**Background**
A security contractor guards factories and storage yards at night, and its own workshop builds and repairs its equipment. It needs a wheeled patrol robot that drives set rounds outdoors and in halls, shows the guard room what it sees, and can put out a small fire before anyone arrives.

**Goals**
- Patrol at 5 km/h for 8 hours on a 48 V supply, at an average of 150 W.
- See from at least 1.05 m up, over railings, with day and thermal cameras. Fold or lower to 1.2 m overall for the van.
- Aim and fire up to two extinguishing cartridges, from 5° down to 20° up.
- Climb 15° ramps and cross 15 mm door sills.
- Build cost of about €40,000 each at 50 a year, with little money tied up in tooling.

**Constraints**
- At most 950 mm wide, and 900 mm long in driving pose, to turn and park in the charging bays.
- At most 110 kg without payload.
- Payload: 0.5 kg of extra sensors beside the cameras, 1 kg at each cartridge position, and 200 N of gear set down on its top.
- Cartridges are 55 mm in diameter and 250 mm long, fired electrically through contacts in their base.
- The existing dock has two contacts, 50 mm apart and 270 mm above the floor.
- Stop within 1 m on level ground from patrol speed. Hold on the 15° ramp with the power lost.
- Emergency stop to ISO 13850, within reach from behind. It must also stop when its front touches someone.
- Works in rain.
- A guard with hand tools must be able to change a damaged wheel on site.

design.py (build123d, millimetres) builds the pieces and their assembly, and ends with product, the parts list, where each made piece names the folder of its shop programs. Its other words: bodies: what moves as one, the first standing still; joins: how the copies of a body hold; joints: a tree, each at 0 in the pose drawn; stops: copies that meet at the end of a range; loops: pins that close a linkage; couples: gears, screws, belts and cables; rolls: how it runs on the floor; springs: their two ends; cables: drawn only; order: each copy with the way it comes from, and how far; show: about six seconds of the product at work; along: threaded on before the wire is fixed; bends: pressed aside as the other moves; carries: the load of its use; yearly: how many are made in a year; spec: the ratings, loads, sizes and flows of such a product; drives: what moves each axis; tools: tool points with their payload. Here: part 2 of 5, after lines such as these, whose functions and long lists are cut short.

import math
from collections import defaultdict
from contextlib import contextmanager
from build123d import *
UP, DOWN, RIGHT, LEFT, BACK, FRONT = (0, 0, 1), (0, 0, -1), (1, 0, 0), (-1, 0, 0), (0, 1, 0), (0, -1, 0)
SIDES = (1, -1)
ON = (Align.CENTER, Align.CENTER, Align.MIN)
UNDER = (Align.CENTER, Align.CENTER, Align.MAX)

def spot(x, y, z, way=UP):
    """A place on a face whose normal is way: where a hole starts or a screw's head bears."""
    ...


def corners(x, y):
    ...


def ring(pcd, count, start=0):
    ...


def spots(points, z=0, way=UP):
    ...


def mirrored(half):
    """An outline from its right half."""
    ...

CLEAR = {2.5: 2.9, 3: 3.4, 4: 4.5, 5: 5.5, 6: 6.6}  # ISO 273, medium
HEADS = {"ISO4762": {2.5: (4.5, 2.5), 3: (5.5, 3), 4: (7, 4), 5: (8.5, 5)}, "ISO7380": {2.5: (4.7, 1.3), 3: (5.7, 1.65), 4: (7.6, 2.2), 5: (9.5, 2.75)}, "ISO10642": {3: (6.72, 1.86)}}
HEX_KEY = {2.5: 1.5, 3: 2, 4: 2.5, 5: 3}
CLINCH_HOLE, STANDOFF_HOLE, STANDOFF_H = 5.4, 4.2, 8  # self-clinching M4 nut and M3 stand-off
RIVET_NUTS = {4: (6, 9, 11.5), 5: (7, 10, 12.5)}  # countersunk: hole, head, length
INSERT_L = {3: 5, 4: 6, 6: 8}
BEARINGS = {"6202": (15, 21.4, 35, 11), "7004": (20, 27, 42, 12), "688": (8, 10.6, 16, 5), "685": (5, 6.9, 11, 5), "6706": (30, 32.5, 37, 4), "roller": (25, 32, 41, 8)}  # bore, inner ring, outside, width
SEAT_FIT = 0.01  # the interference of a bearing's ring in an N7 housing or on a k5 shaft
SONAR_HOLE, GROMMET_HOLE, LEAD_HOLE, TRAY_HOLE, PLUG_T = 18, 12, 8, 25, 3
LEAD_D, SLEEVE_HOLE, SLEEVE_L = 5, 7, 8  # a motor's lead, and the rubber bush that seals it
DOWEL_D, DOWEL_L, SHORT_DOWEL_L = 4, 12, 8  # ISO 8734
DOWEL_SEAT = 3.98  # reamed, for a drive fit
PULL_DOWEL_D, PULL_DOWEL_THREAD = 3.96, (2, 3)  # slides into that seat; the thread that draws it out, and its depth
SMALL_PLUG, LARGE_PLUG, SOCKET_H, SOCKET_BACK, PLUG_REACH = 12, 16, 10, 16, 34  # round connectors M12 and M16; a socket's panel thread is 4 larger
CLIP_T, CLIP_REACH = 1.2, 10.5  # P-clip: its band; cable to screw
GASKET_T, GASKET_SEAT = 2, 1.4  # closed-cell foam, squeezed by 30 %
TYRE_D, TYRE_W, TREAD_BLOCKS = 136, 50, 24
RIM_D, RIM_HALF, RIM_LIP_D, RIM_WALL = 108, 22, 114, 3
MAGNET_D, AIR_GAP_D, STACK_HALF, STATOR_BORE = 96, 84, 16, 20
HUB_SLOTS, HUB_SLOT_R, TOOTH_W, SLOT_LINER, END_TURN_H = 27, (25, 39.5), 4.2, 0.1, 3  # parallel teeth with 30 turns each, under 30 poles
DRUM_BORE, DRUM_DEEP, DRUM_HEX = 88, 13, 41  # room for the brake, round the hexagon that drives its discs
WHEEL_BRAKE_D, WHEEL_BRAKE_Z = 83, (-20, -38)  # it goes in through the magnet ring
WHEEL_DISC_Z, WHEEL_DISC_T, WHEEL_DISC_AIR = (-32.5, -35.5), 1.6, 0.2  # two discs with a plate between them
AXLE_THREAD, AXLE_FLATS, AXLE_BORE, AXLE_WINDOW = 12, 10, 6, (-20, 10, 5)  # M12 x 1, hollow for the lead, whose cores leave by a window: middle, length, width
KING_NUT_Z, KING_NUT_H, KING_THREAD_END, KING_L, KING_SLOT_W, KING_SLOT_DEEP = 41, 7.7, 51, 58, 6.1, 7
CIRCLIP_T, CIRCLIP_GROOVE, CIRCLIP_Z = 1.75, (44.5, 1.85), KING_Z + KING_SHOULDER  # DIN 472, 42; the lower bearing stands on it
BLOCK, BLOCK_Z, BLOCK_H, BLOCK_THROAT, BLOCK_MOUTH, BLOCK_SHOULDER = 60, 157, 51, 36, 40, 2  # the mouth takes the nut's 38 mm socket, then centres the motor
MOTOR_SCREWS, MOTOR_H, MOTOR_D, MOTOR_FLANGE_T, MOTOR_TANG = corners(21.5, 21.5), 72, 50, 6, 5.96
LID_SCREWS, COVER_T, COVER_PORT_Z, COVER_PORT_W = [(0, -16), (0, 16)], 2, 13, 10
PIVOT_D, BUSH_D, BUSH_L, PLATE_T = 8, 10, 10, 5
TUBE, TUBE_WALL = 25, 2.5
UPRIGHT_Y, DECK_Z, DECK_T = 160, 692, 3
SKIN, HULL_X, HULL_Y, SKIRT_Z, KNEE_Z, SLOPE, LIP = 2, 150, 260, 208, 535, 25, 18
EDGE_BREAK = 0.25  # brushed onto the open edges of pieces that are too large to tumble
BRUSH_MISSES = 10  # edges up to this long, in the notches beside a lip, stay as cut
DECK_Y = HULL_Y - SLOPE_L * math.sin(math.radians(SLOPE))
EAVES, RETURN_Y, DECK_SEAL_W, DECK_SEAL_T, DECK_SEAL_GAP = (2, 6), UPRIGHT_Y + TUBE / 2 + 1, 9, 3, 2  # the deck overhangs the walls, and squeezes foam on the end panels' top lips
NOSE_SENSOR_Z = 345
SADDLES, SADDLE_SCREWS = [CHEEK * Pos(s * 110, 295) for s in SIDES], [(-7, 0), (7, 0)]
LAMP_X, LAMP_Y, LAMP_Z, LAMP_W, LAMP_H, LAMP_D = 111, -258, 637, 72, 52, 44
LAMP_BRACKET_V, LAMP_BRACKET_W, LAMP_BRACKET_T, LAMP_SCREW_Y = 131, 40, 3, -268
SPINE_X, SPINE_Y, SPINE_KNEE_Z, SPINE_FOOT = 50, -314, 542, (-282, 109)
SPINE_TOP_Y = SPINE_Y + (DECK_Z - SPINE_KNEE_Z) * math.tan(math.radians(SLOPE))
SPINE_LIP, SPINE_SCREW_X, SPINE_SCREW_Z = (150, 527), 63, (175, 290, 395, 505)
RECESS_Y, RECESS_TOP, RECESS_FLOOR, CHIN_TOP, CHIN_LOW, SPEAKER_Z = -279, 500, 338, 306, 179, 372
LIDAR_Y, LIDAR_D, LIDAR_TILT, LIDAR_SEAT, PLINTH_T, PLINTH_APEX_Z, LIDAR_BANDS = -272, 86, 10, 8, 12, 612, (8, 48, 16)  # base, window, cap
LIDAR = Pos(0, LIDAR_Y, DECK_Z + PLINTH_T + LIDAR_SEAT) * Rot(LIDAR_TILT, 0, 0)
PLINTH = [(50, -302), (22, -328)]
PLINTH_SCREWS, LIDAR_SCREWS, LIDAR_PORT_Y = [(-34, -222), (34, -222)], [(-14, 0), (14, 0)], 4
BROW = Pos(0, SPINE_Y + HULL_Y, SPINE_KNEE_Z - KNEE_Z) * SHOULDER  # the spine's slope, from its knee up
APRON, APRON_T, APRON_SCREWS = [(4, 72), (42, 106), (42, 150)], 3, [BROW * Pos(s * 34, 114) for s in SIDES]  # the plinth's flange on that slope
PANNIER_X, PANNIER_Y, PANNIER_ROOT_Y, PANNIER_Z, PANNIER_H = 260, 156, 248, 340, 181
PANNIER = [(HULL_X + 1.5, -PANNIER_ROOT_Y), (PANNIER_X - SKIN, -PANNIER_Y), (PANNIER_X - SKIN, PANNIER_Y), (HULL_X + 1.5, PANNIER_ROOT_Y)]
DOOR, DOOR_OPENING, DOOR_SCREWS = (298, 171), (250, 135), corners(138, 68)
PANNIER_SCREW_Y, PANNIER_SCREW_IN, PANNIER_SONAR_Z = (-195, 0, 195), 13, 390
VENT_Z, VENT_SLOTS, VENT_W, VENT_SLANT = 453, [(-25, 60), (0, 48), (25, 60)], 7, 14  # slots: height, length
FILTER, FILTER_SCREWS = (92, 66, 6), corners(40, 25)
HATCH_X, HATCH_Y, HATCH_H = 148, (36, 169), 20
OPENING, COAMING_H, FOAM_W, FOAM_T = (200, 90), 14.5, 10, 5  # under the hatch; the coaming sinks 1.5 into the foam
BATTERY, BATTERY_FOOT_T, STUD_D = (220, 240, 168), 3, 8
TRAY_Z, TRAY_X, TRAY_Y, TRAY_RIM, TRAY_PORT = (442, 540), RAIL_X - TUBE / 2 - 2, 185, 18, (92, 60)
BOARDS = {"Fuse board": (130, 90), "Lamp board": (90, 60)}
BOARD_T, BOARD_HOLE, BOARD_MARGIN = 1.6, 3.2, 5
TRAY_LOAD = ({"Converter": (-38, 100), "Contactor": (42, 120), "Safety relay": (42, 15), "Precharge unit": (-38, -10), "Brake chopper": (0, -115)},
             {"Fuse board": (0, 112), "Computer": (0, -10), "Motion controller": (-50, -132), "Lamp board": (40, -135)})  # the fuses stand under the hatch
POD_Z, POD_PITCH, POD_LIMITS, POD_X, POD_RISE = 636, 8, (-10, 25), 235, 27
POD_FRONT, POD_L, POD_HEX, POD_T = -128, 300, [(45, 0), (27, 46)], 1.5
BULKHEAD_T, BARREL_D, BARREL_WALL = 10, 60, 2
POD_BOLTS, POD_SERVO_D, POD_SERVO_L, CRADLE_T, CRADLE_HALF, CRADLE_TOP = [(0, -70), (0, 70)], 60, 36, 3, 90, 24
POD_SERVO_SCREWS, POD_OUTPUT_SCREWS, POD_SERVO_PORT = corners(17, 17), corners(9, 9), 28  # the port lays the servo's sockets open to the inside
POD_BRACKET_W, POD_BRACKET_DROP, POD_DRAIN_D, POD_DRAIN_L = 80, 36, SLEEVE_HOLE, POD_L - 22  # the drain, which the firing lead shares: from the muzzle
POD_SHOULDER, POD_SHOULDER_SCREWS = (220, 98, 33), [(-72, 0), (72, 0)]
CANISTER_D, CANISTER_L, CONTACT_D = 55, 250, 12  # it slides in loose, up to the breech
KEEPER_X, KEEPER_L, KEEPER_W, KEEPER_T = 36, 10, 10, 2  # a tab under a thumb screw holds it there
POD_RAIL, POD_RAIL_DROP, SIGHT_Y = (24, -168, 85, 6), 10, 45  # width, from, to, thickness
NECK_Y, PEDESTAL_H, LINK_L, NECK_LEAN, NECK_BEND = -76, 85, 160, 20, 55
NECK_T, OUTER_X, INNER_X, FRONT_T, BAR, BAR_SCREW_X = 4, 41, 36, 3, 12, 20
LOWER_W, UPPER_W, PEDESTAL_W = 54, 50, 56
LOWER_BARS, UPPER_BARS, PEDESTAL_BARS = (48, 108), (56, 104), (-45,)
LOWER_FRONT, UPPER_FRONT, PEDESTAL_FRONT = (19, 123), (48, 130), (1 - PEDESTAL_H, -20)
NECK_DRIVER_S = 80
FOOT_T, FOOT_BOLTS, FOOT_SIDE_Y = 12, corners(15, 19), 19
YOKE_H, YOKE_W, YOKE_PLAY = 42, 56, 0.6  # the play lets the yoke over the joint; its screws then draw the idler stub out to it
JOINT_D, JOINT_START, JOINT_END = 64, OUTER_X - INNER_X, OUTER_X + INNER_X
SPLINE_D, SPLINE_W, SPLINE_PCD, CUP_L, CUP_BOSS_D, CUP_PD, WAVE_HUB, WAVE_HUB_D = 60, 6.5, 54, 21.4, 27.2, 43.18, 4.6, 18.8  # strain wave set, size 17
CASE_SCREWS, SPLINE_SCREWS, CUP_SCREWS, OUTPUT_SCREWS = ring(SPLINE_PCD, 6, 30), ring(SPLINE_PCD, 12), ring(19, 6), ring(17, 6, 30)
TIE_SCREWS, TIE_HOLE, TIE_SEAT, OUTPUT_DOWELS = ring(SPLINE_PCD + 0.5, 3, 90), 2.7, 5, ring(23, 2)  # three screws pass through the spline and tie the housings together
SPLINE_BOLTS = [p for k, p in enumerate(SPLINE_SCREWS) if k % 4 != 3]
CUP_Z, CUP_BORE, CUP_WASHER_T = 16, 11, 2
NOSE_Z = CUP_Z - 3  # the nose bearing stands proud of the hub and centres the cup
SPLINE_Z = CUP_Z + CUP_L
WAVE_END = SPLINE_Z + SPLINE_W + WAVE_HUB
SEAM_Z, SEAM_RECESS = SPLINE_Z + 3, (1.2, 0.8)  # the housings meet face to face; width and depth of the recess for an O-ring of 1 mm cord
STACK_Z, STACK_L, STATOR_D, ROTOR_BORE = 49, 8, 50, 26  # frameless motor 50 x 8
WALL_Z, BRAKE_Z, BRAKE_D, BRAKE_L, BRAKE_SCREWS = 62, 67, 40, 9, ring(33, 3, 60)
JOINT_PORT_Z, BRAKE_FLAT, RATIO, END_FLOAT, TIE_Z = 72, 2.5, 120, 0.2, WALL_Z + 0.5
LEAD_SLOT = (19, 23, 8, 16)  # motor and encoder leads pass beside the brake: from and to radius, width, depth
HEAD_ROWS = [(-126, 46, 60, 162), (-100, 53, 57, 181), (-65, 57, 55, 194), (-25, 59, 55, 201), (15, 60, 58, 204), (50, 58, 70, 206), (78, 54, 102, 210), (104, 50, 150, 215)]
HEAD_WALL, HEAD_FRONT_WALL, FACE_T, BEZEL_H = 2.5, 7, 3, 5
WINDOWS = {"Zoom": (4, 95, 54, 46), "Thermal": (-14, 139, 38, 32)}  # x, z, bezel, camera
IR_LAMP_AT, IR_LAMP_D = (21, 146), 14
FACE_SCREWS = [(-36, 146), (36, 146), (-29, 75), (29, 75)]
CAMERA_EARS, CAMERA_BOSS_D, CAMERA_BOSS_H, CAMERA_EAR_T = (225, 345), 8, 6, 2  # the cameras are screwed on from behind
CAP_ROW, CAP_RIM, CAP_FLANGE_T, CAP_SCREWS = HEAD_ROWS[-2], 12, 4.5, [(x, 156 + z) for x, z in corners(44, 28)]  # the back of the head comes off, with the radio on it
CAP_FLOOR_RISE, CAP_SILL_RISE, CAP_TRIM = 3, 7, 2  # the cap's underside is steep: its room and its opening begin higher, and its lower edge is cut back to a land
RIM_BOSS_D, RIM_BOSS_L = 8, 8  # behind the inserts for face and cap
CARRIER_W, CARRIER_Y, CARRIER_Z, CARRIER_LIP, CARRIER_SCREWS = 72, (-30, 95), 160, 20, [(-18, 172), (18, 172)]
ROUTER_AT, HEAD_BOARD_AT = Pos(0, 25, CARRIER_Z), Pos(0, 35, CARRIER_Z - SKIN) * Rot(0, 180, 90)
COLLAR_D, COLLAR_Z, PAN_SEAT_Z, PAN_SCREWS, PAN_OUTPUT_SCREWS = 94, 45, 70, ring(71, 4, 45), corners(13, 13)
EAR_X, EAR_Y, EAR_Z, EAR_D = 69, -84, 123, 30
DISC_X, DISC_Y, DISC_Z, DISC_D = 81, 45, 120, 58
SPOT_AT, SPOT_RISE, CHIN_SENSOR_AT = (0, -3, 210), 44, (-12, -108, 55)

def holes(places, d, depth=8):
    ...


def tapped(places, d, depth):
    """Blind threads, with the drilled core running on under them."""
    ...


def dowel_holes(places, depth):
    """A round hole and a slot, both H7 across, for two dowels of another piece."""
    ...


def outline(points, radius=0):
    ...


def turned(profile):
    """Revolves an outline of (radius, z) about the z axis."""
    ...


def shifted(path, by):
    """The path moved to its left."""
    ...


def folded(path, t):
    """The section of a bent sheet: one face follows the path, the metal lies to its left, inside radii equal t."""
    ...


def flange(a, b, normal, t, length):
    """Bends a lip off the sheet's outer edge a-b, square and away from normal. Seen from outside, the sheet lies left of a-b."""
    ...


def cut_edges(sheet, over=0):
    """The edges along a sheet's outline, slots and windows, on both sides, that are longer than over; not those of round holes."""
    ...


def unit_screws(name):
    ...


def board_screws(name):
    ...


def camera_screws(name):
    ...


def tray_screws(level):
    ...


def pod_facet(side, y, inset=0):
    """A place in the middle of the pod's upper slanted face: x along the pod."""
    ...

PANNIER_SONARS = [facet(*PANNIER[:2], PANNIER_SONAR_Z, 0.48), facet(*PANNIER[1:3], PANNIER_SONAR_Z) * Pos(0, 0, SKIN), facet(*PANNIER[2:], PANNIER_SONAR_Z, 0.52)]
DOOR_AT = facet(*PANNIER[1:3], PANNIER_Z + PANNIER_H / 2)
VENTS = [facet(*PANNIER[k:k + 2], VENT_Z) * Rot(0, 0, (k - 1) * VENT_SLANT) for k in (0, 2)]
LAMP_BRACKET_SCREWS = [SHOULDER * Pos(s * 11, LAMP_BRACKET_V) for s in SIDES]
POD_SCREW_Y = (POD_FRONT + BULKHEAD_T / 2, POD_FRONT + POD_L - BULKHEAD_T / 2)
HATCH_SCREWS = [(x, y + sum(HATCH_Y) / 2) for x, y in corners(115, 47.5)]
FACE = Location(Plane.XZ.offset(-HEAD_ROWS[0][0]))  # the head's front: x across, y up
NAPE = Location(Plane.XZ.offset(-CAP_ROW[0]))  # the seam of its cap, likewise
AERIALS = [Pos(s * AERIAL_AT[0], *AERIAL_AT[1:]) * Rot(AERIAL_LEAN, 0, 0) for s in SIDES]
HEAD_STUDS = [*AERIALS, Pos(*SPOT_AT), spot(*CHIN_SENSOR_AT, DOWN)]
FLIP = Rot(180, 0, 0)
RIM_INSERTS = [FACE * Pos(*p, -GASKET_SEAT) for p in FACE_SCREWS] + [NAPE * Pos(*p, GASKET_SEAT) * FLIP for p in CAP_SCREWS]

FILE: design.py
def make_coaming():
    """Half of the upstand that keeps rain out of the deck's opening."""
    x, y = OPENING[0] / 2, OPENING[1] / 2
    with BuildPart() as strip:
        extrude(folded([(x, 0), (x, y), (-x, y), (-x, 0)], SKIN), COAMING_H, dir=UP)
    return strip.part


def make_hatch(brushed=True):
    x, (y0, y1) = HATCH_X - 2 * SKIN, (HATCH_Y[0] + 2 * SKIN, HATCH_Y[1] - 2 * SKIN)
    rim = [Vector(a, b, HATCH_H) for a, b in ((-x, y0), (x, y0), (x, y1), (-x, y1))]
    with BuildPart() as hatch:
        extrude(Face(Wire.make_polygon(rim)), SKIN, dir=DOWN)
        for a, b in zip(rim, rim[1:] + rim[:1]):
            gap = (b - a).normalized()
            flange(a + gap, b - gap, UP, SKIN, HATCH_H - 0.5)
        holes(spots(HATCH_SCREWS, HATCH_H), CLEAR[4], SKIN)
        if brushed:
            chamfer(cut_edges(hatch, BRUSH_MISSES), EDGE_BREAK)
    return hatch.part


def make_right_spine_side(brushed=True):
    front = [(SPINE_TOP_Y, DECK_Z), (SPINE_Y, SPINE_KNEE_Z), (SPINE_Y, CHIN_LOW), SPINE_FOOT]
    low, high = SPINE_LIP
    with BuildPart() as side:
        with BuildSketch() as plan:
            add(outline([*front, (-HULL_Y, SPINE_FOOT[1]), (-HULL_Y, KNEE_Z), (-DECK_Y, DECK_Z)]))
            fillet([v for v in plan.vertices() if any(math.dist((v.X, v.Y), p) < 0.1 for p in front)], 2 * SKIN)
            with Locations((-HULL_Y, (low + high) / 2)):  # for the lip's bend, with a relief at each end
                Rectangle(4 * SKIN, high - low + 2 * SKIN, mode=Mode.SUBTRACT)
        extrude(amount=SKIN)
        flange((-HULL_Y - 2 * SKIN, high, 0), (-HULL_Y - 2 * SKIN, low, 0), DOWN, SKIN, LIP + 3 * SKIN)
        with Locations((-HULL_Y, NOSE_SENSOR_Z, LIP + 3 * SKIN)):  # clears the nose camera
            Box(4 * SKIN, 40, 18, mode=Mode.SUBTRACT)
        holes([spot(-HULL_Y, z, SPINE_SCREW_X - SPINE_X + SKIN, RIGHT) for z in SPINE_SCREW_Z], CLEAR[4], SKIN)
        if brushed:
            chamfer(cut_edges(side, BRUSH_MISSES), EDGE_BREAK)
    return side.part


def make_left_spine_side(brushed=True):
    with BuildPart() as side:
        add(make_right_spine_side(brushed))
        mirror(about=Plane.XY, mode=Mode.REPLACE)
    return side.part


def make_brow():
    path = [(-DECK_Y - 2, DECK_Z), (SPINE_TOP_Y, DECK_Z), (SPINE_Y, SPINE_KNEE_Z), (SPINE_Y, RECESS_TOP), (RECESS_Y + 8, RECESS_TOP)]
    with BuildPart() as brow:
        extrude(Plane.YZ * folded(path, SKIN), SPINE_X - SKIN, both=True)
        holes(spots(PLINTH_SCREWS, DECK_Z) + APRON_SCREWS, CLINCH_HOLE, SKIN)
        holes([BROW * Pos(0, 128)], 24, SKIN)  # lidar cable
    return brow.part


def make_chin():
    path = [(RECESS_Y, RECESS_TOP), (RECESS_Y, RECESS_FLOOR), (SPINE_Y, CHIN_TOP), (SPINE_Y, CHIN_LOW), SPINE_FOOT, (-HULL_Y - 0.5, SPINE_FOOT[1])]
    with BuildPart() as chin:
        extrude(Plane.YZ * folded(path, SKIN), SPINE_X - SKIN, both=True)
        with BuildSketch(Plane.XZ.offset(-RECESS_Y)):
            with Locations((0, SPEAKER_Z)):
                RectangleRounded(52, 10, 2)
        extrude(amount=-SKIN, mode=Mode.SUBTRACT)
    return chin.part


def make_lidar_plinth():
    apex = Vertex(0, SPINE_TOP_Y - (DECK_Z - PLINTH_APEX_Z) * math.tan(math.radians(SLOPE)), PLINTH_APEX_Z)
    top = DECK_Z + PLINTH_T
    with BuildPart() as plinth:
        add(Solid.make_loft([(Pos(0, 0, DECK_Z) * outline(mirrored([(SPINE_X, SPINE_TOP_Y), *PLINTH]))).outer_wire(), apex]))
        extrude(Pos(0, 0, DECK_Z) * outline(mirrored([(SPINE_X - 8, PLINTH_SCREWS[0][1] + 12), (SPINE_X, PLINTH_SCREWS[0][1] + 4), *PLINTH])), PLINTH_T)
        extrude(BROW * outline(mirrored(APRON)), APRON_T)
        holes([p * Pos(0, 0, APRON_T) for p in APRON_SCREWS], CLEAR[4], APRON_T)
        with Locations(LIDAR):
            Cylinder(LIDAR_D / 2, 2 * LIDAR_SEAT, align=UNDER)
            with Locations((0, 2, -LIDAR_SEAT)):  # room for the lidar's screws and cable
                Box(40, 18, 100, align=UNDER, mode=Mode.SUBTRACT)
        holes(spots(PLINTH_SCREWS, top) + [LIDAR * Pos(*p) for p in LIDAR_SCREWS], CLEAR[4], PLINTH_T)
        holes([LIDAR * Pos(0, LIDAR_PORT_Y)], 10, PLINTH_T)
    return plinth.part


def make_lamp_bracket():
    lean = math.radians(SLOPE)
    heel = (-HULL_Y + (LAMP_Z - LAMP_BRACKET_T - KNEE_Z) * math.tan(lean), LAMP_Z - LAMP_BRACKET_T)
    path = [(LAMP_SCREW_Y - 10, heel[1]), heel, (heel[0] + 32 * math.sin(lean), heel[1] + 32 * math.cos(lean))]
    with BuildPart() as bracket:
        extrude(Plane.YZ * folded(path, LAMP_BRACKET_T), LAMP_BRACKET_W / 2, both=True)
        holes([p * FLIP for p in LAMP_BRACKET_SCREWS], CLEAR[4], LAMP_BRACKET_T)
        holes([spot(0, LAMP_SCREW_Y, LAMP_Z)], CLEAR[5], LAMP_BRACKET_T)
    return bracket.part


def make_pannier_wall(brushed=True):
    with BuildPart() as wall:
        extrude(Pos(0, 0, PANNIER_Z) * folded(PANNIER, SKIN), PANNIER_H, dir=UP)
        for z, length in VENT_SLOTS:
            with BuildSketch(*[Plane(vent * Pos(0, z)) for vent in VENTS]):
                SlotOverall(length, VENT_W)
            extrude(amount=-SKIN, mode=Mode.SUBTRACT)
        with BuildSketch(Plane(DOOR_AT)):
            RectangleRounded(*DOOR_OPENING, 10)
        extrude(amount=-SKIN, mode=Mode.SUBTRACT)
        holes(PANNIER_SONARS[::2], SONAR_HOLE, SKIN)
        holes([vent * Pos(*p) for vent in VENTS for p in FILTER_SCREWS], CLEAR[3], SKIN)
        holes([DOOR_AT * Pos(*p) for p in DOOR_SCREWS], CLINCH_HOLE, SKIN)
        if brushed:
            chamfer(cut_edges(wall), EDGE_BREAK)
    return wall.part


def make_pannier_door(brushed=True):
    with BuildPart() as door:
        with BuildSketch():
            RectangleRounded(*DOOR, 4)
        extrude(amount=SKIN)
        holes(spots(DOOR_SCREWS, SKIN), CLEAR[4])
        holes([DOOR_AT.inverse() * PANNIER_SONARS[1]], SONAR_HOLE)
        if brushed:
            chamfer(cut_edges(door), EDGE_BREAK)
    return door.part


def make_pannier_plate():
    inside, root = shifted(PANNIER, SKIN), HULL_X + 2 * SKIN
    tip = inside[0] + (inside[1] - inside[0]) * ((root - inside[0].X) / (inside[1].X - inside[0].X))
    with BuildPart() as plate:
        with BuildSketch() as plan:
            add(outline([tip, inside[1], inside[2], (root, -tip.Y)]))
            fillet(plan.vertices().group_by(Axis.X)[-1], SKIN)
        extrude(amount=-SKIN)
        flange((root, PANNIER_SCREW_Y[2] + 25, 0), (root, PANNIER_SCREW_Y[0] - 25, 0), UP, SKIN, LIP + 2 * SKIN)
        holes([spot(HULL_X, y, -PANNIER_SCREW_IN, LEFT) for y in PANNIER_SCREW_Y], CLINCH_HOLE, SKIN)
    return plate.part


def load_holes(name, place):
    """For a unit's screws or a board's stand-offs."""
    points, d = (board_screws(name), STANDOFF_HOLE) if name in BOARDS else (unit_screws(name), CLEAR[3])
    holes([place * p for p in spots(points)], d, SKIN)


def tray(level):
    with BuildPart() as sheet:
        extrude(Plane.XZ * folded([(-TRAY_X, TRAY_RIM), (-TRAY_X, -SKIN), (TRAY_X, -SKIN), (TRAY_X, TRAY_RIM)], SKIN), TRAY_Y, both=True)
        holes(spots(tray_screws(level)), CLEAR[5], SKIN)
        holes(spots(corners(*TRAY_PORT)), TRAY_HOLE, SKIN)
        for name, point in TRAY_LOAD[level].items():
            load_holes(name, Pos(*point))
    return sheet.part


def make_power_tray():
    return tray(0)


def make_computer_tray():
    return tray(1)


def bare_board(name):
    with BuildPart() as board:
        Box(*BOARDS[name], BOARD_T, align=ON)
        holes(spots(board_screws(name), BOARD_T), BOARD_HOLE)
    return board.part


def make_fuse_board():
    return bare_board("Fuse board")


def make_lamp_board():
    return bare_board("Lamp board")


# Pods, modelled about their own axis

def pod_half():
    start = Vector(POD_HEX[0]) + (Vector(POD_HEX[1]) - Vector(POD_HEX[0])).normalized()
    with BuildPart() as half:
        extrude(Plane.XZ.offset(-POD_FRONT) * folded(mirrored([(start.X, start.Y), POD_HEX[1]]), POD_T), POD_L, dir=BACK)
        holes([pod_facet(s, y) for s in SIDES for y in POD_SCREW_Y], CLEAR[3], POD_T)
    return half.part


def make_pod_lid(brushed=True):
    with BuildPart() as lid:
        add(pod_half())
        with BuildSketch(*[Plane(pod_facet(s, POD_FRONT + POD_L / 2)) for s in SIDES]):
            with GridLocations(110, 16, 2, 2):
                SlotOverall(70, 4)
        extrude(amount=-POD_T, mode=Mode.SUBTRACT)
        if brushed:
            chamfer(cut_edges(lid), EDGE_BREAK)
    return lid.part


def make_pod_tray(brushed=True):
    with BuildPart() as half:
        add(pod_half())
        holes(spots(POD_BOLTS, POD_HEX[1][1]), CLINCH_HOLE, POD_T)
        holes([spot(0, POD_FRONT + POD_DRAIN_L, POD_HEX[1][1])], POD_DRAIN_D, POD_T)
        if brushed:
            chamfer(cut_edges(half), EDGE_BREAK)
    return half.part


def make_sight():
    with BuildPart() as blade:
        with BuildSketch() as plan:
            add(outline([(-16, 0), (16, 0), (12, 18), (-4, 18)]))
            fillet(plan.vertices().group_by(Axis.Y)[-1], 4)
        extrude(amount=POD_T)
    return blade.part


def make_bulkhead():
    (x0, _), (x1, z1) = POD_HEX
    loop = [(x1, -z1), (x0, 0), (x1, z1), (-x1, z1), (-x0, 0), (-x1, -z1), (x1, -z1), (x0, 0)]
    with BuildPart() as plate:
        extrude(Plane.XZ * outline(shifted(loop, POD_T)[1:-1], 2), BULKHEAD_T / 2, both=True)
        holes([spot(0, BULKHEAD_T / 2, 0, BACK)], BARREL_D + 0.4, BULKHEAD_T)
        holes([Rot(0, a, 0) * pod_facet(s, 0, POD_T) for a in (0, 180) for s in SIDES], 3, 14)
        holes([spot(KEEPER_X, BULKHEAD_T / 2, 0, BACK)], 4, BULKHEAD_T)
    return plate.part


def make_breech():
    with BuildPart() as disc:
        with BuildSketch():
            Circle(BARREL_D / 2 - BARREL_WALL - 0.2)
            Circle(CONTACT_D / 2 + 0.1, mode=Mode.SUBTRACT)
            with Locations((BARREL_D / 2, 0)):  # rain runs on to the drain
                Circle(POD_DRAIN_D, mode=Mode.SUBTRACT)
        extrude(amount=-BULKHEAD_T)
    return disc.part


def make_keeper():
    with BuildPart() as tab:
        with BuildSketch():
            with Locations((-KEEPER_L / 2, 0)):
                SlotCenterToCenter(KEEPER_L, KEEPER_W)
        extrude(amount=KEEPER_T)
        holes([spot(0, 0, KEEPER_T)], CLEAR[4])
    return tab.part


def make_barrel():
    with BuildPart() as barrel:
        with BuildSketch():
            Circle(BARREL_D / 2)
            Circle(BARREL_D / 2 - BARREL_WALL, mode=Mode.SUBTRACT)
        extrude(amount=POD_L)
        chamfer(barrel.edges().filter_by(GeomType.CIRCLE), EDGE_BREAK)
        holes([spot(BARREL_D / 2, 0, POD_DRAIN_L, RIGHT)], POD_DRAIN_D)
    return barrel.part


def make_cradle():
    x, floor = HULL_X + POD_SERVO_L, POD_RISE - POD_HEX[1][1] - CRADLE_T
    with BuildPart() as cradle:
        extrude(Plane.XZ * folded([(x, CRADLE_TOP), (x, floor), (POD_X + POD_HEX[1][0], floor)], CRADLE_T), CRADLE_HALF, both=True)
        holes([spot(x, y, z, LEFT) for y, z in POD_OUTPUT_SCREWS], CLEAR[3], CRADLE_T)
        holes([spot(POD_X, y, floor, DOWN) for _, y in POD_BOLTS], CLEAR[4], CRADLE_T)
    return cradle.part


def make_pod_rail():
    w, y0, y1, t = POD_RAIL
    with BuildPart() as rail:
        with BuildSketch():
            add(outline(mirrored([(w / 2, y0), (w / 2, y1)]), 2))
            with Locations((0, y0)):  # two prongs
                SlotOverall(110, w / 2, rotation=90, mode=Mode.SUBTRACT)
        extrude(amount=t)
        holes(spots(POD_BOLTS, t), CLEAR[4])
    return rail.part


def make_pod_shoulder():
    l, h, t = POD_SHOULDER
    with BuildPart() as cover:
        for inset, mode in ((0, Mode.ADD), (3, Mode.SUBTRACT)):
            base, crown = (outline(mirrored([(x - 14, -y), (x, 14 - y), (x, y - 14), (x - 14, y)])) for x, y in ((l / 2 - inset, h / 2 - inset), (l / 2 - 18 - inset, h / 2 - 6 - inset)))
            loft([base, Pos(0, 0, t - inset) * crown], ruled=True, mode=mode)
        with Locations(*POD_SHOULDER_SCREWS):
            Cylinder(6, t - 1, align=ON)
        holes(spots(POD_SHOULDER_SCREWS, 0, DOWN), 5, 12)  # for heat-set inserts
        holes([spot(0, 0, t)], POD_SERVO_D + 2)
    return cover.part


# Neck: side plates lie with y along the link, the lower joint at the origin

def bar_holes(width, bars):
    return [(s * (width - BAR) / 2, y) for s in SIDES for y in bars]


def joint_seats(centres):
    """The idler bearing's seat, and countersinks for the joint housing's screws."""
    holes(spots(centres, NECK_T), BEARINGS["6706"][2] - SEAT_FIT)
    with Locations(*[(x + a, y + b, NECK_T) for x, y in centres for a, b in CASE_SCREWS]):
        CounterSinkHole(CLEAR[3] / 2, HEADS["ISO10642"][3][0] / 2, NECK_T, 90)


def make_pedestal_plate():
    with BuildPart() as plate:
        with BuildSketch():
            Circle(JOINT_D / 2)
            Rectangle(PEDESTAL_W, PEDESTAL_H, align=(Align.CENTER, Align.MAX))
            with Locations((0, -53)):
                SlotOverall(28, 16, rotation=90, mode=Mode.SUBTRACT)
        extrude(amount=NECK_T)
        joint_seats([(0, 0)])
        holes(spots(bar_holes(PEDESTAL_W, PEDESTAL_BARS) + [(s * FOOT_SIDE_Y, FOOT_T / 2 - PEDESTAL_H) for s in SIDES], NECK_T), CLEAR[4])
    return plate.part


def make_lower_plate():
    with BuildPart() as plate:
        with BuildSketch():
            with Locations((0, LINK_L / 2)):
                SlotCenterToCenter(LINK_L, LOWER_W, rotation=90)
                with GridLocations(1, 40, 1, 3):
                    SlotOverall(33, 20, rotation=90, mode=Mode.SUBTRACT)
        extrude(amount=NECK_T)
        holes(spots([(a, y + b) for y in (0, LINK_L) for a, b in OUTPUT_SCREWS] + bar_holes(LOWER_W, LOWER_BARS), NECK_T), CLEAR[4])
        for y in (0, LINK_L):
            dowel_holes([spot(a, y + b, NECK_T) for a, b in OUTPUT_DOWELS], NECK_T)
    return plate.part


def make_upper_plate():
    with BuildPart() as plate:
        with BuildSketch():
            with Locations((0, 0), (0, LINK_L)):
                Circle(JOINT_D / 2)
            with Locations((0, LINK_L / 2)):
                Rectangle(UPPER_W, LINK_L)
                with GridLocations(1, 44, 1, 2):
                    SlotOverall(37, 18, rotation=90, mode=Mode.SUBTRACT)
        extrude(amount=NECK_T)
        joint_seats([(0, 0), (0, LINK_L)])
        holes(spots(bar_holes(UPPER_W, UPPER_BARS), NECK_T), CLEAR[4])
    return plate.part


def front_plate(half, span, bars, slots=(), dots=(), driver=False):
    with BuildPart() as plate:
        with BuildSketch():
            add(outline(mirrored([(half - 0.5, span[0]), (half - 0.5, span[1])]), 2))
            for x, y, length in slots:
                with Locations((x, y)):
                    SlotOverall(length, 4, rotation=90, mode=Mode.SUBTRACT)
            for x, y in dots:
                with Locations((x, y), (-x, y)):
                    Circle(2, mode=Mode.SUBTRACT)
        extrude(amount=FRONT_T)
        holes([spot(s * BAR_SCREW_X, y, FRONT_T) for s in SIDES for y in bars], CLEAR[3])
        if driver:
            holes([spot(-x, NECK_DRIVER_S + y, FRONT_T) for x, y in unit_screws("Neck driver")], CLEAR[3])
    return plate.part


def make_pedestal_front():
    return front_plate(INNER_X, PEDESTAL_FRONT, PEDESTAL_BARS)


def make_lower_front():
    return front_plate(OUTER_X, LOWER_FRONT, LOWER_BARS, [(-31, 78, 40), (-9, 48, 44), (9, 48, 44), (31, 78, 40)], [(31, 34), (31, 47), (9, 81)], True)

def make_upper_front():
    return front_plate(INNER_X, UPPER_FRONT, UPPER_BARS, driver=True)


def cross_bar(half):
    with BuildPart() as bar:
        Box(2 * half, BAR, BAR)
        tapped([spot(s * half, 0, 0, (s, 0, 0)) for s in SIDES], 4, 10)
        holes([spot(s * BAR_SCREW_X, -BAR / 2, 0, FRONT) for s in SIDES], 3, BAR)
    return bar.part


def make_long_bar():
    return cross_bar(OUTER_X)


def make_short_bar():
    return cross_bar(INNER_X)


def make_neck_foot():
    with BuildPart() as foot:
        Box(2 * INNER_X, PEDESTAL_W, FOOT_T, align=ON)
        holes(spots(FOOT_BOLTS, FOOT_T), CLEAR[5], FOOT_T)
        tapped([spot(a * INNER_X, b * FOOT_SIDE_Y, FOOT_T / 2, (a, 0, 0)) for a, b in corners(1, 1)], 4, 10)
    return foot.part


def make_yoke():
    x, drop = OUTER_X + NECK_T, 20
    far = -x - YOKE_PLAY
    with BuildPart() as yoke:
        extrude(Plane.XZ * folded([(x, -drop), (x, YOKE_H), (far, YOKE_H), (far, -drop)], NECK_T), YOKE_W / 2, both=True)
        extrude(Plane.YZ * outline(mirrored([(9, -drop), (drop, -9), (YOKE_W / 2, 18), (YOKE_W / 2, YOKE_H + 1)])), x + 1, both=True, mode=Mode.INTERSECT)
        holes([spot(leg, y, z, (leg, 0, 0)) for leg in (x, far) for y, z in OUTPUT_SCREWS], CLEAR[4], NECK_T)
        dowel_holes([spot(x, y, z, RIGHT) for y, z in OUTPUT_DOWELS], NECK_T)
        holes(spots(PAN_OUTPUT_SCREWS, YOKE_H), CLEAR[3], NECK_T)
        holes([spot(0, 15, YOKE_H)], 16, NECK_T)  # the pan servo's sockets
    return yoke.part


def gear_housing_profile():
    r, seat, pilot, end = JOINT_D / 2, (BEARINGS["roller"][2] - SEAT_FIT) / 2, SPLINE_D / 2 + 0.01, SEAM_Z
    floor, cup = JOINT_START + BEARINGS["roller"][3], CUP_PD / 2 + 0.9
    return [(seat + 0.5, JOINT_START), (r - 0.5, JOINT_START), (r, JOINT_START + 0.5), (r, end), (pilot + 0.3, end), (pilot, end - 0.3), (pilot, SPLINE_Z), (cup, SPLINE_Z), (cup, floor + 2), (seat - 2, floor + 2),
            (seat - 2, floor), (seat, floor), (seat, JOINT_START + 0.5)]


def make_gear_housing():
    with BuildPart() as housing:
        turned(gear_housing_profile())
        tapped(spots(CASE_SCREWS, JOINT_START, DOWN), 3, 8)
        tapped(spots(SPLINE_BOLTS, SPLINE_Z), 3, 8)
        tapped(spots(TIE_SCREWS, SPLINE_Z), 2.5, 7)
    return housing.part


def motor_housing_profile():
    r, start, pilot, stator, seat, brake = JOINT_D / 2, SEAM_Z + SEAM_RECESS[1], SPLINE_D / 2 + 0.02, STATOR_D / 2 + 0.025, (BEARINGS["688"][2] - SEAT_FIT) / 2, BRAKE_D / 2 + 2
    recess = SPLINE_D / 2 + SEAM_RECESS[0]
    return [(pilot + 0.3, start), (recess, start), (recess, SEAM_Z), (r, SEAM_Z), (r, JOINT_END - 0.5), (r - 0.5, JOINT_END), (brake, JOINT_END), (brake, BRAKE_Z), (seat, BRAKE_Z), (seat, WALL_Z + 0.3), (seat + 0.3, WALL_Z), (stator - 1, WALL_Z),
            (stator - 1, STACK_Z + STACK_L), (stator, STACK_Z + STACK_L), (stator, STACK_Z - 1), (stator + 0.5, STACK_Z - 1.5), (pilot, STACK_Z - 1.5), (pilot, start + 0.3)]


def make_motor_housing():
    near, far, width, deep = LEAD_SLOT
    with BuildPart() as housing:
        turned(motor_housing_profile())
        tapped(spots(CASE_SCREWS[::2], JOINT_END), 3, 8)
        holes(spots(BRAKE_SCREWS, BRAKE_Z), 2.5, BRAKE_Z - WALL_Z)
        holes(spots(TIE_SCREWS, JOINT_END), TIE_SEAT, JOINT_END - TIE_Z)
        holes(spots(TIE_SCREWS, TIE_Z), TIE_HOLE, TIE_Z - SEAM_Z - 2)
        with BuildSketch(Plane.XY.offset(JOINT_END)):
            with Locations(((near + far) / 2, 0)):
                SlotCenterToCenter(far - near, width)
        extrude(amount=-deep, mode=Mode.SUBTRACT)
        holes([spot(JOINT_D / 2, 0, JOINT_PORT_Z, RIGHT)], SLEEVE_HOLE, JOINT_D / 2 - far)
    return housing.part


def output_hub_profile():
    r, nose = (BEARINGS["roller"][0] + SEAT_FIT) / 2, (BEARINGS["685"][2] - SEAT_FIT) / 2
    return [(4, 0), (r + 2, 0), (r + 2.5, 0.5), (r + 2.5, JOINT_START), (r, JOINT_START), (r, CUP_Z - 0.3), (r - 0.3, CUP_Z), (nose + 0.3, CUP_Z), (nose, CUP_Z - 0.3), (nose, NOSE_Z), (4, NOSE_Z)]


def make_output_hub():
    with BuildPart() as hub:
        turned(output_hub_profile())
        tapped(spots(CUP_SCREWS, CUP_Z), 3, 8)
        tapped(spots(OUTPUT_SCREWS, 0, DOWN), 4, 9.5)
        holes(spots(OUTPUT_DOWELS, 0, DOWN), DOWEL_SEAT, SHORT_DOWEL_L - NECK_T)
    return hub.part


def make_cup_washer():
    with BuildPart() as washer:
        Cylinder(CUP_BOSS_D / 2, CUP_WASHER_T, align=ON)
        holes([spot(0, 0, CUP_WASHER_T)], CUP_BORE)
        holes(spots(CUP_SCREWS, CUP_WASHER_T), CLEAR[3])
    return washer.part


def rotor_shaft_profile():
    nose, tail = (BEARINGS["685"][0] + SEAT_FIT / 2) / 2, (BEARINGS["688"][0] - SEAT_FIT) / 2  # the nose bearing locates it; the tail slides in its bearing
    shoulder, rotor, end = NOSE_Z + BEARINGS["685"][3], ROTOR_BORE / 2 - 0.015, STACK_Z + STACK_L
    return [(0, NOSE_Z), (2.2, NOSE_Z), (nose, NOSE_Z + 0.3), (nose, shoulder), (3.3, shoulder), (3.75, shoulder + 1), (3.75, SPLINE_Z - 1), (3.99, SPLINE_Z - 0.5), (3.99, WAVE_END), (rotor - 0.3, WAVE_END), (rotor, WAVE_END + 0.3),
            (rotor, end), (rotor + 1, end), (rotor + 1, end + 1), (7, end + 1), (7, end + 2.5), (5, end + 2.5), (5, WALL_Z - END_FLOAT), (tail, WALL_Z - END_FLOAT), (tail, BRAKE_Z - 0.3), (3.7, BRAKE_Z), (2.985, BRAKE_Z), (2.985, BRAKE_Z + 6.7),
            (2.7, BRAKE_Z + 7), (0, BRAKE_Z + 7)]


def make_rotor_shaft():
    with BuildPart() as shaft:
        turned(rotor_shaft_profile())
        with Locations((BRAKE_FLAT, 0, BRAKE_Z)):  # drives the brake disc
            Box(2, 8, BRAKE_L, align=(Align.MIN, Align.CENTER, Align.MIN), mode=Mode.SUBTRACT)
    return shaft.part


def idler_stub_profile():
    r, w = BEARINGS["6706"][0] / 2 - 0.015, BEARINGS["6706"][3]
    return [(0, 0), (r - 0.3, 0), (r, 0.3), (r, w), (r + 1, w), (r + 1, JOINT_START), (0, JOINT_START)]


def make_idler_stub():
    with BuildPart() as stub:
        turned(idler_stub_profile())
        holes(spots(OUTPUT_SCREWS[::2], JOINT_START), 4)
    return stub.part


# Head

def head_points(y, half, low, high, inset=0):
    """A full, rounded section that narrows toward the crown and the chin."""
    points = []
    for c, s in ring(2, 24):
        u, v = (math.copysign(abs(w) ** 0.6, w) for w in (round(c, 9), round(s, 9)))
        points.append(((half - inset) * u * (1 - 0.1 * v * v * min(1, (y + 130) / 60)), y, (high + low) / 2 + ((high - low) / 2 - inset) * v))
    return points


def head_section(*row):
    return Wire([Edge.make_spline(head_points(*row), periodic=True, parameters=list(range(25)))])


def head_rim(row, inset):
    """The section as twelve arcs, in the plane of face or nape."""
    points = [(x, z) for x, _, z in head_points(*row, inset)]
    return Face(Wire([Edge.make_three_point_arc(*(points * 2)[k:k + 3]) for k in range(0, 24, 2)]))


def raised(row, rise):
    """The row with its bottom higher up."""
    y, half, low, high = row
    return y, half, low + rise, high


def head_room(rise=0):
    first, last = HEAD_ROWS[0], HEAD_ROWS[-1]
    rows = [(first[0] + HEAD_FRONT_WALL, *first[1:]), *HEAD_ROWS[1:-1], (last[0] - HEAD_WALL, *last[1:])]
    return Solid.make_loft([head_section(*raised(row, rise), HEAD_WALL) for row in rows])


def head_outside():
    return Solid.make_loft([head_section(*row) for row in HEAD_ROWS])


def face_openings():
    """Room for the cameras with their ears, and for the infrared lamp."""
    with BuildSketch() as openings:
        with Locations(IR_LAMP_AT):
            Circle(IR_LAMP_D / 2 + 1)
        for name, (x, z, _, d) in WINDOWS.items():
            with Locations((x, z)):
                Circle((d + 1) / 2)
                for ear in camera_screws(name):
                    SlotCenterPoint((ear[0] / 2, ear[1] / 2), ear, CAMERA_BOSS_D + 1.5)
    return openings.sketch


def make_head_shell():
    with BuildPart() as shell:
        add(head_outside().split(Plane(NAPE), Keep.TOP))
        with Locations((0, DISC_Y, DISC_Z)):
            Cylinder(DISC_D / 2, 2 * DISC_X, rotation=(0, 90, 0))
        for s in SIDES:
            with Locations(spot(s * EAR_X, EAR_Y, EAR_Z, FRONT)):
                Cylinder(EAR_D / 2, DISC_Y - EAR_Y - DISC_D / 2 + 3, align=UNDER)
        add(head_room().split(Plane(NAPE).offset(HEAD_FRONT_WALL), Keep.TOP), mode=Mode.SUBTRACT)
        extrude(NAPE * head_rim(CAP_ROW, CAP_RIM), HEAD_FRONT_WALL + 1, dir=FRONT, mode=Mode.SUBTRACT)
        extrude(FACE * face_openings(), HEAD_FRONT_WALL + 1, dir=BACK, mode=Mode.SUBTRACT)
        for end, row, way in ((FACE, HEAD_ROWS[0], BACK), (NAPE, CAP_ROW, FRONT)):  # the gaskets' seats
            extrude(end * head_rim(row, 1.2), GASKET_SEAT, dir=way, mode=Mode.SUBTRACT)
        with Locations((0, 0, COLLAR_Z)):
            Cylinder(COLLAR_D / 2, PAN_SEAT_Z + 8 - COLLAR_Z, align=ON)
        with Locations(*HEAD_STUDS):
            Cylinder(8, 14, align=UNDER)
        with Locations(*RIM_INSERTS):
            Cylinder(RIM_BOSS_D / 2, RIM_BOSS_L, align=UNDER)
        holes([spot(0, 0, COLLAR_Z, DOWN)], COLLAR_D - 10, PAN_SEAT_Z - COLLAR_Z)
        holes([spot(0, 0, PAN_SEAT_Z, DOWN)], 30)
        holes(spots(PAN_SCREWS, PAN_SEAT_Z, DOWN), 4)  # for heat-set inserts
        holes(RIM_INSERTS, 4, INSERT_L[3] + 1)
        holes(HEAD_STUDS, 7, 15)
        holes(AERIALS, 5, 30)  # leads
        holes([spot(s * EAR_X, EAR_Y, EAR_Z, FRONT) for s in SIDES], 16, DISC_Y - EAR_Y)
        holes([spot(s * EAR_X, EAR_Y, EAR_Z, FRONT) for s in SIDES], 20, 10)
        holes([spot(s * DISC_X, DISC_Y, DISC_Z, (s, 0, 0)) for s in SIDES], DISC_D - 8, 3)
        holes([spot(DISC_X, DISC_Y, DISC_Z, RIGHT)], 38, 2 * DISC_X)  # beacon leads
        holes([spot(0, 55, SPOT_AT[2])], 7, 14)  # spotlight lead, potted in sealant
        holes([Pos(*CHIN_SENSOR_AT) * spot(0, 10, 11, BACK)], 5, 10)  # gas sensor lead
        holes([spot(0, -COLLAR_D / 2 - 5, PAN_SEAT_Z)], 3, 20)  # drain
    return shell.part


def make_head_cap():
    length = HEAD_ROWS[-1][0] - CAP_ROW[0]
    with BuildPart() as cap:
        add(head_room(CAP_FLOOR_RISE).split(Plane(NAPE).offset(-CAP_FLANGE_T), Keep.BOTTOM))
        with Locations(*[NAPE * Pos(*p) for p in CAP_SCREWS]):  # wells for its screws
            Cylinder(4.8, length, align=UNDER, mode=Mode.SUBTRACT)
        with Locations(*[spot(x, CARRIER_Y[1], z, FRONT) for x, z in CARRIER_SCREWS]):
            Cylinder(5, length, align=UNDER, mode=Mode.SUBTRACT)
        room = cap.part
        add(head_outside().split(Plane(NAPE), Keep.BOTTOM), mode=Mode.REPLACE)
        add(room, mode=Mode.SUBTRACT)
        extrude(NAPE * head_rim(raised(CAP_ROW, CAP_SILL_RISE), CAP_RIM), CAP_FLANGE_T + 0.5, dir=BACK, mode=Mode.SUBTRACT)
        edge = head_rim(CAP_ROW, -CAP_RIM) - head_rim(raised(CAP_ROW, CAP_TRIM + 1), -1)
        extrude(NAPE * edge, CAP_TRIM, dir=BACK, mode=Mode.SUBTRACT)
        holes([NAPE * Pos(*p) for p in CAP_SCREWS], CLEAR[3], CAP_FLANGE_T)
        holes([NAPE * Pos(*p, -CAP_FLANGE_T) for p in CAP_SCREWS], 6.6, length)
        holes([spot(x, CARRIER_Y[1], z, FRONT) for x, z in CARRIER_SCREWS], 4, INSERT_L[3] + 1.5)  # for heat-set inserts
    return cap.part


def make_head_carrier():
    start, end = CARRIER_Y
    with BuildPart() as sheet:
        extrude(Plane.YZ * folded([(start, CARRIER_Z - SKIN), (end, CARRIER_Z - SKIN), (end, CARRIER_Z + CARRIER_LIP)], SKIN), CARRIER_W / 2, both=True)
        holes([spot(x, end, z, BACK) for x, z in CARRIER_SCREWS], CLEAR[3], SKIN)
        load_holes("Router", ROUTER_AT)
        load_holes("Lamp board", HEAD_BOARD_AT)
    return sheet.part


def gasket(row, opening, points):
    with BuildPart() as foam:
        extrude(head_rim(row, 1.6), GASKET_T, dir=UP)
        extrude(opening, GASKET_T, dir=UP, mode=Mode.SUBTRACT)
        holes(spots(points, GASKET_T), CLEAR[3])
    return foam.part


def make_face_gasket():
    return gasket(HEAD_ROWS[0], face_openings(), FACE_SCREWS)


def make_cap_gasket():
    return gasket(CAP_ROW, head_rim(CAP_ROW, CAP_RIM), CAP_SCREWS)


def make_head_face():
    with BuildPart() as face:
        extrude(Face(FACE.inverse() * head_section(*HEAD_ROWS[0])), FACE_T, dir=UP)
        for name, (x, z, bezel, d) in WINDOWS.items():
            with Locations((x, z, FACE_T)):
                Cone(bezel / 2, bezel / 2 - 1, BEZEL_H, align=ON)
            holes([spot(x, z, FACE_T + BEZEL_H)], bezel - 6 + 0.2, 2)  # the window's seat
            holes([spot(x, z, FACE_T + BEZEL_H)], d - 2, BEZEL_H)
            holes([spot(x, z, FACE_T)], d - 15)
            bosses = [spot(x + a, z + b, -CAMERA_BOSS_H, DOWN) for a, b in camera_screws(name)]
            with Locations(*bosses):
                Cylinder(CAMERA_BOSS_D / 2, CAMERA_BOSS_H, align=UNDER)
            holes(bosses, 4, CAMERA_BOSS_H)  # for heat-set inserts
        holes(spots(FACE_SCREWS, FACE_T), CLEAR[3])
        holes(spots([IR_LAMP_AT], FACE_T), IR_LAMP_D)
    return face.part


# Standard parts

def make_screw(standard, d, length):
    across, high = HEADS[standard][d]
    r, head = d / 2, across / 2
    shank = [(0, -length), (r - 0.12 * d, -length), (r, 0.12 * d - length)]
    with BuildPart() as screw:
        if standard == "ISO10642":
            turned([*shank, (r, r - head), (head, 0), (0, 0)])
        else:
            turned([*shank, (r, 0), (head, 0), *([(head, 0.9 * high), (0.9 * head, high)] if standard == "ISO4762" else [(head, 0.2 * high), (0.8 * head, 0.65 * high), (0.45 * head, high)]), (0, high)])
        with BuildSketch(Plane.XY.offset(0 if standard == "ISO10642" else high)):
            RegularPolygon(HEX_KEY[d] / 2, 6, major_radius=False)
        extrude(amount=-0.55 * high, mode=Mode.SUBTRACT)
    return screw.part


def make_shoulder_screw(length):
    """ISO 7379, 8 mm shoulder, M6."""
    r = PIVOT_D / 2 - 0.02
    with BuildPart() as screw:
        turned([(0, -length - 11), (2.4, -length - 11), (3, -length - 10.4), (3, -length), (r, -length), (r, 0), (6.5, 0), (6.5, 5), (6, 5.5), (0, 5.5)])
        with BuildSketch(Plane.XY.offset(5.5)):
            RegularPolygon(2, 6, major_radius=False)
        extrude(amount=-3, mode=Mode.SUBTRACT)
    return screw.part


def make_nut(d, flats, high, collar=0):
    with BuildPart() as nut:
        with BuildSketch():
            RegularPolygon(flats / 2, 6, major_radius=False)
        extrude(amount=high)
        if collar:
            Cylinder(0.47 * flats, high + collar, align=ON)
        Hole(d / 2)
    return nut.part


def make_sleeve(bore, outside, start, end):
    with BuildPart() as sleeve:
        turned([(bore / 2, start), (outside / 2, start), (outside / 2, end), (bore / 2, end)])
    return sleeve.part


def make_clinch_nut():
    with BuildPart() as nut:
        turned([(2, -0.9), (CLINCH_HOLE / 2, -0.9), (CLINCH_HOLE / 2, 0), (3.95, 0), (3.95, 2), (2, 2)])
    return nut.part


def make_rivet_nut(d):
    hole, head, length = RIVET_NUTS[d]
    r, neck = hole / 2, d / 2 + 0.3
    with BuildPart() as nut:
        turned([(neck, 0), (head / 2, 0), (r, r - head / 2), (r, 0.4 - length), (r - 0.4, -length), (d / 2, -length), (d / 2, -6), (neck, -6)])
    return nut.part


def make_socket(d):
    """A panel socket; its keyed insert stays undrawn."""
    thread, body = d / 2 + 2, d / 2 + 0.5
    with BuildPart() as socket:
        with BuildSketch():
            RegularPolygon(thread + 2, 6, major_radius=False)
        extrude(amount=4)
        turned([(0, -SOCKET_BACK), (body, -SOCKET_BACK), (body, -10), (thread, -10), (thread, 0), (body + 1, 0), (body + 1, SOCKET_H), (d / 2, SOCKET_H), (d / 2, 4), (0, 4)])
    return socket.part


def plug_axis(d):
    """The height at which the lead leaves an angled plug, above the panel."""
    return 2 * SOCKET_H + d / 2


def make_plug(d):
    """An angled plug as it sits in its socket, the lead toward +x."""
    r = d / 2 + 0.5
    with BuildPart() as plug:
        turned([(0, 5), (d / 2, 5), (d / 2, SOCKET_H), (r + 1, SOCKET_H), (r + 1, 2 * SOCKET_H - 2), (r, 2 * SOCKET_H - 2), (r, plug_axis(d) + r - 2), (r - 2, plug_axis(d) + r), (0, plug_axis(d) + r)])
        with Locations(spot(0, 0, plug_axis(d), RIGHT)):
            Cone(r - 0.5, d / 2 - 2.5, PLUG_REACH, align=ON)
    return plug.part


def make_dowel(length):
    with BuildPart() as pin:
        Cylinder(DOWEL_D / 2, length, align=UNDER)
        chamfer(pin.edges().filter_by(GeomType.CIRCLE), 0.4)
    return pin.part


def make_pull_dowel():
    with BuildPart() as pin:
        Cylinder(PULL_DOWEL_D / 2, SHORT_DOWEL_L, align=UNDER)
        chamfer(pin.edges().filter_by(GeomType.CIRCLE), 0.4)
        holes([spot(0, 0, 0)], *PULL_DOWEL_THREAD)
    return pin.part


def make_circlip():
    r, width, lug, gap = CIRCLIP_GROOVE[0] / 2, 4.1, 5.9, 7.1
    eyes = [(s * (gap / 2 + 2.5), lug - r - 1.6) for s in SIDES]
    with BuildPart() as clip:
        with BuildSketch():
            Circle(r)
            with Locations((0, -0.2 * width)):
                Circle(r - 0.8 * width, mode=Mode.SUBTRACT)
            with Locations(*eyes):
                Circle(2.7)
                Circle(1.25, mode=Mode.SUBTRACT)
            Rectangle(gap, 2 * r, align=(Align.CENTER, Align.MAX), mode=Mode.SUBTRACT)
        extrude(amount=-CIRCLIP_T)
    return clip.part


def make_lead_clip():
    r = LEAD_D / 2 + CLIP_T
    with BuildPart() as clip:
        with BuildSketch(Plane.XZ):
            Rectangle(CLIP_REACH + 5, 2 * CLIP_T, align=(Align.MIN, Align.MIN))
            with Locations((0, r)):
                Circle(r)
                Circle(LEAD_D / 2, mode=Mode.SUBTRACT)
        extrude(amount=5, both=True)
        holes([spot(CLIP_REACH, 0, 2 * CLIP_T)], 4.4)
    return clip.part


def make_cable_saddle():
    with BuildPart() as saddle:
        Box(22, 10, 10, align=UNDER)
        holes([spot(0, 5, -6, BACK)], 4, 10)
        holes(spots(SADDLE_SCREWS), 3)
    return saddle.part


def make_thumb_screw():
    with BuildPart() as screw:
        turned([(0, -10), (1.6, -10), (2, -9.6), (2, 0), (4, 0), (4, 6), (7.6, 6), (8, 6.4), (8, 9.1), (7.6, 9.5), (0, 9.5)])
    return screw.part


def make_battery_stud():
    neck = BATTERY_FOOT_T + 0.2
    with BuildPart() as stud:
        turned([(0, -13), (2, -13), (2.5, -12.5), (2.5, 0), (STUD_D / 2, 0), (STUD_D / 2, neck), (6, neck), (7, neck + 1), (7, neck + 4), (0, neck + 4)])
        with BuildSketch(Plane.XY.offset(neck + 4)):
            RegularPolygon(2, 6, major_radius=False)
        extrude(amount=-3, mode=Mode.SUBTRACT)
    return stud.part


def make_deck_seal():
    with BuildPart() as foam:
        Box(2 * (HULL_X - SKIN - 1), DECK_SEAL_W, DECK_SEAL_T, align=ON)
    return foam.part


def make_hatch_seal():
    with BuildPart() as foam:
        with BuildSketch():
            RectangleRounded(OPENING[0] - SKIN + FOAM_W, OPENING[1] - SKIN + FOAM_W, 8)
            Rectangle(OPENING[0] - SKIN - FOAM_W, OPENING[1] - SKIN - FOAM_W, mode=Mode.SUBTRACT)
        extrude(amount=-FOAM_T)
    return foam.part


def make_hatch_pillar():
    with BuildPart() as pillar:
        with BuildSketch():
            RegularPolygon(3.5, 6, major_radius=False)
        extrude(amount=HATCH_H - SKIN)
        Cylinder(2, 8, align=UNDER)
        holes([spot(0, 0, HATCH_H - SKIN)], 4, 9)
    return pillar.part


def make_inner_ring(size):
    bore, shoulder, _, width = BEARINGS[size]
    a, b = bore / 2, shoulder / 2
    with BuildPart() as race:
        turned([(a + 0.2, 0), (b, 0), (b, width), (a + 0.2, width), (a, width - 0.2), (a, 0.2)])
    return race.part


def make_outer_ring(size):
    _, shoulder, outside, width = BEARINGS[size]
    a, b, c = shoulder / 2 + 0.05, outside / 2 - 0.6 * (outside - shoulder) / 2, outside / 2
    with BuildPart() as race:
        turned([(a, 0.3), (b, 0.3), (b, 0), (c - 0.2, 0), (c, 0.2), (c, width - 0.2), (c - 0.2, width), (b, width), (b, width - 0.3), (a, width - 0.3)])
    return race.part


def make_pivot_bush():
    with BuildPart() as bush:
        turned([(PIVOT_D / 2 + 0.02, 1), (6.8, 1), (7.5, 0.4), (7.5, 0), (BUSH_D / 2 + 0.02, 0), (BUSH_D / 2 + 0.02, 1 - BUSH_L), (PIVOT_D / 2 + 0.02, 1 - BUSH_L)])
    return bush.part


def make_lip_seal(shaft, outside, width):
    r, lip = outside / 2 + 0.1, shaft / 2
    with BuildPart() as seal:
        turned([(lip + 1, 0), (r, 0), (r, width), (r - 1.5, width), (r - 1.5, 1.5), (lip + 2.2, 1.5), (lip + 2.2, width - 0.5), (lip, width - 1.2), (lip + 1, 1.5)])
    return seal.part


def make_kingpin_nut():
    with BuildPart() as nut:
        turned([(10, 0), (13, 0), (16, 1.7), (16, KING_NUT_H), (10, KING_NUT_H)])
        with PolarLocations(16, 4):
            Box(4, 4, KING_NUT_H, align=ON, mode=Mode.SUBTRACT)
    return nut.part


def make_grommet(hole, bore, t):
    r = hole / 2
    with BuildPart() as grommet:
        turned([(bore / 2, 2), (r + 1.5, 2), (r + 2.5, 0), (r, 0), (r, -t), (r + 0.8, -t), (r, -t - 2), (bore / 2, -t - 2)])
    return grommet.part


def make_wall_grommet():
    """For two 3 mm leads, one above the other."""
    with BuildPart() as grommet:
        add(make_grommet(GROMMET_HOLE, 0, SKIN))
        holes(spots([(0, s * 2) for s in SIDES], 2), 3, SKIN + 4)
    return grommet.part


def make_tube_plug(w, h):
    with BuildPart() as plug:
        with BuildSketch():
            RectangleRounded(w, h, TUBE_WALL)
        extrude(amount=PLUG_T)
        Box(w - 2 * TUBE_WALL, h - 2 * TUBE_WALL, 12, align=UNDER)
    return plug.part


def make_barrel_plug():
    r = BARREL_D / 2
    with BuildPart() as plug:
        turned([(0, PLUG_T), (r - 1, PLUG_T), (r, 0), (r - BARREL_WALL + 0.4, 0), (r - BARREL_WALL + 0.4, -12), (r - 3, -14), (r - 5, -14), (r - 5, 0), (0, 0)])
    return plug.part


# Bought units of the running gear

def make_tyre():
    bore, r, half = RIM_D / 2, TYRE_D / 2, TYRE_W / 2
    with BuildPart() as tyre:
        with BuildSketch(Plane.XZ) as section:
            add(outline([(bore, -RIM_HALF), (RIM_LIP_D / 2 + 0.3, -RIM_HALF), (RIM_LIP_D / 2 + 0.3, -half), (r, -half), (r, half), (RIM_LIP_D / 2 + 0.3, half), (RIM_LIP_D / 2 + 0.3, RIM_HALF), (bore, RIM_HALF)]))
            fillet(section.vertices().group_by(Axis.X)[-1], 10)
        revolve(axis=Axis.Z)
        for s in SIDES:
            with PolarLocations(r, TREAD_BLOCKS, start_angle=(2 + s) * 90 / TREAD_BLOCKS):
                with Locations((0, 0, s * (half / 2 + 3))):
                    Box(7, 5, half + 2, rotation=(s * 18, 0, 0), mode=Mode.SUBTRACT)
    return tyre.part


def hub_slot(liner=0):
    """The corners of a slot between two parallel teeth, inside its liner."""
    half, (root, top) = math.radians(180 / HUB_SLOTS), HUB_SLOT_R
    flank = [(r, r * math.tan(half) - (TOOTH_W / 2 + liner) / math.cos(half)) for r in (root + liner, top - liner)]
    return [*((r, -w) for r, w in flank), *reversed(flank)]


def make_hub_stator():
    r = AIR_GAP_D / 2 - 0.5
    with BuildPart() as stator:
        turned([(STATOR_BORE / 2, -STACK_HALF), (r, -STACK_HALF), (r, STACK_HALF), (STATOR_BORE / 2, STACK_HALF)])
        with PolarLocations(r, HUB_SLOTS):
            Box(10, 1.6, 2 * STACK_HALF, mode=Mode.SUBTRACT)
        with BuildSketch():
            with PolarLocations(0, HUB_SLOTS):
                Polygon(*hub_slot(), align=None)
        extrude(amount=STACK_HALF, both=True, mode=Mode.SUBTRACT)
    return stator.part


def make_hub_windings():
    (root, top), crown = HUB_SLOT_R, STACK_HALF + END_TURN_H
    with BuildPart() as coils:
        for s in SIDES:
            turned([(root, s * STACK_HALF), (top + 0.5, s * STACK_HALF), (top - 1, s * crown), (root + 1.5, s * crown)])
        with BuildSketch():
            with PolarLocations(0, HUB_SLOTS):
                Polygon(*hub_slot(SLOT_LINER), align=None)
        extrude(amount=STACK_HALF, both=True)
    return coils.part


def make_hall_board():
    with BuildPart() as board:
        with BuildSketch(Plane.XZ):
            with Locations((20.5, -STACK_HALF - 0.8)):
                Rectangle(8, 1.6)
        revolve(axis=Axis.Z, revolution_arc=180)
    return board.part


def make_wheel_brake():
    bore, r, room = STATOR_BORE / 2, WHEEL_BRAKE_D / 2, DRUM_HEX / 2 + 4.5
    start, end = WHEEL_BRAKE_Z
    with BuildPart() as brake:
        turned([(bore, -STACK_HALF), (bore + 4, -STACK_HALF), (bore + 4, start), (r, start), (r, end), (room, end), (room, start - 5), (bore, start - 5)])
        with Locations(*[(0, 0, z) for z in WHEEL_DISC_Z]):
            Cylinder(r - 4.8, WHEEL_DISC_T + WHEEL_DISC_AIR, mode=Mode.SUBTRACT)
        with Locations((0, bore + 2, start)):  # the cores from the axle's window pass this notch
            Box(AXLE_WINDOW[2] + 1, 8, -start - STACK_HALF, align=ON, mode=Mode.SUBTRACT)
    return brake.part


def make_wheel_brake_disc():
    with BuildPart() as disc:
        with BuildSketch():
            Circle(WHEEL_BRAKE_D / 2 - 5)
            RegularPolygon(DRUM_HEX / 2 + 0.15, 6, major_radius=False, rotation=30, mode=Mode.SUBTRACT)
        extrude(amount=WHEEL_DISC_T / 2, both=True)
        chamfer(disc.faces().sort_by(Axis.Z)[0].inner_wires()[0].edges(), 0.6)
    return disc.part


def make_steering_motor():
    side = BLOCK - 2 * COVER_T - 0.4
    with BuildPart() as motor:
        Box(side, side, MOTOR_FLANGE_T, align=ON)
        Cylinder(MOTOR_D / 2, MOTOR_H, align=ON)
        Cylinder(BLOCK_MOUTH / 2 - 0.03, 1, align=UNDER)
        with BuildSketch(Plane.YZ):  # the lead's moulded boss
            Rectangle(COVER_PORT_W - 0.4, COVER_PORT_Z, align=(Align.CENTER, Align.MIN))
            with Locations((0, COVER_PORT_Z)):
                Circle(COVER_PORT_W / 2 - 0.2)
        extrude(amount=-BLOCK / 2 - COVER_T)
        holes([spot(0, 0, -1, DOWN)], 14.1, 12)
        holes(spots(MOTOR_SCREWS, MOTOR_FLANGE_T), CLEAR[4])
        holes(spots(LID_SCREWS, MOTOR_H), 4)
    return motor.part
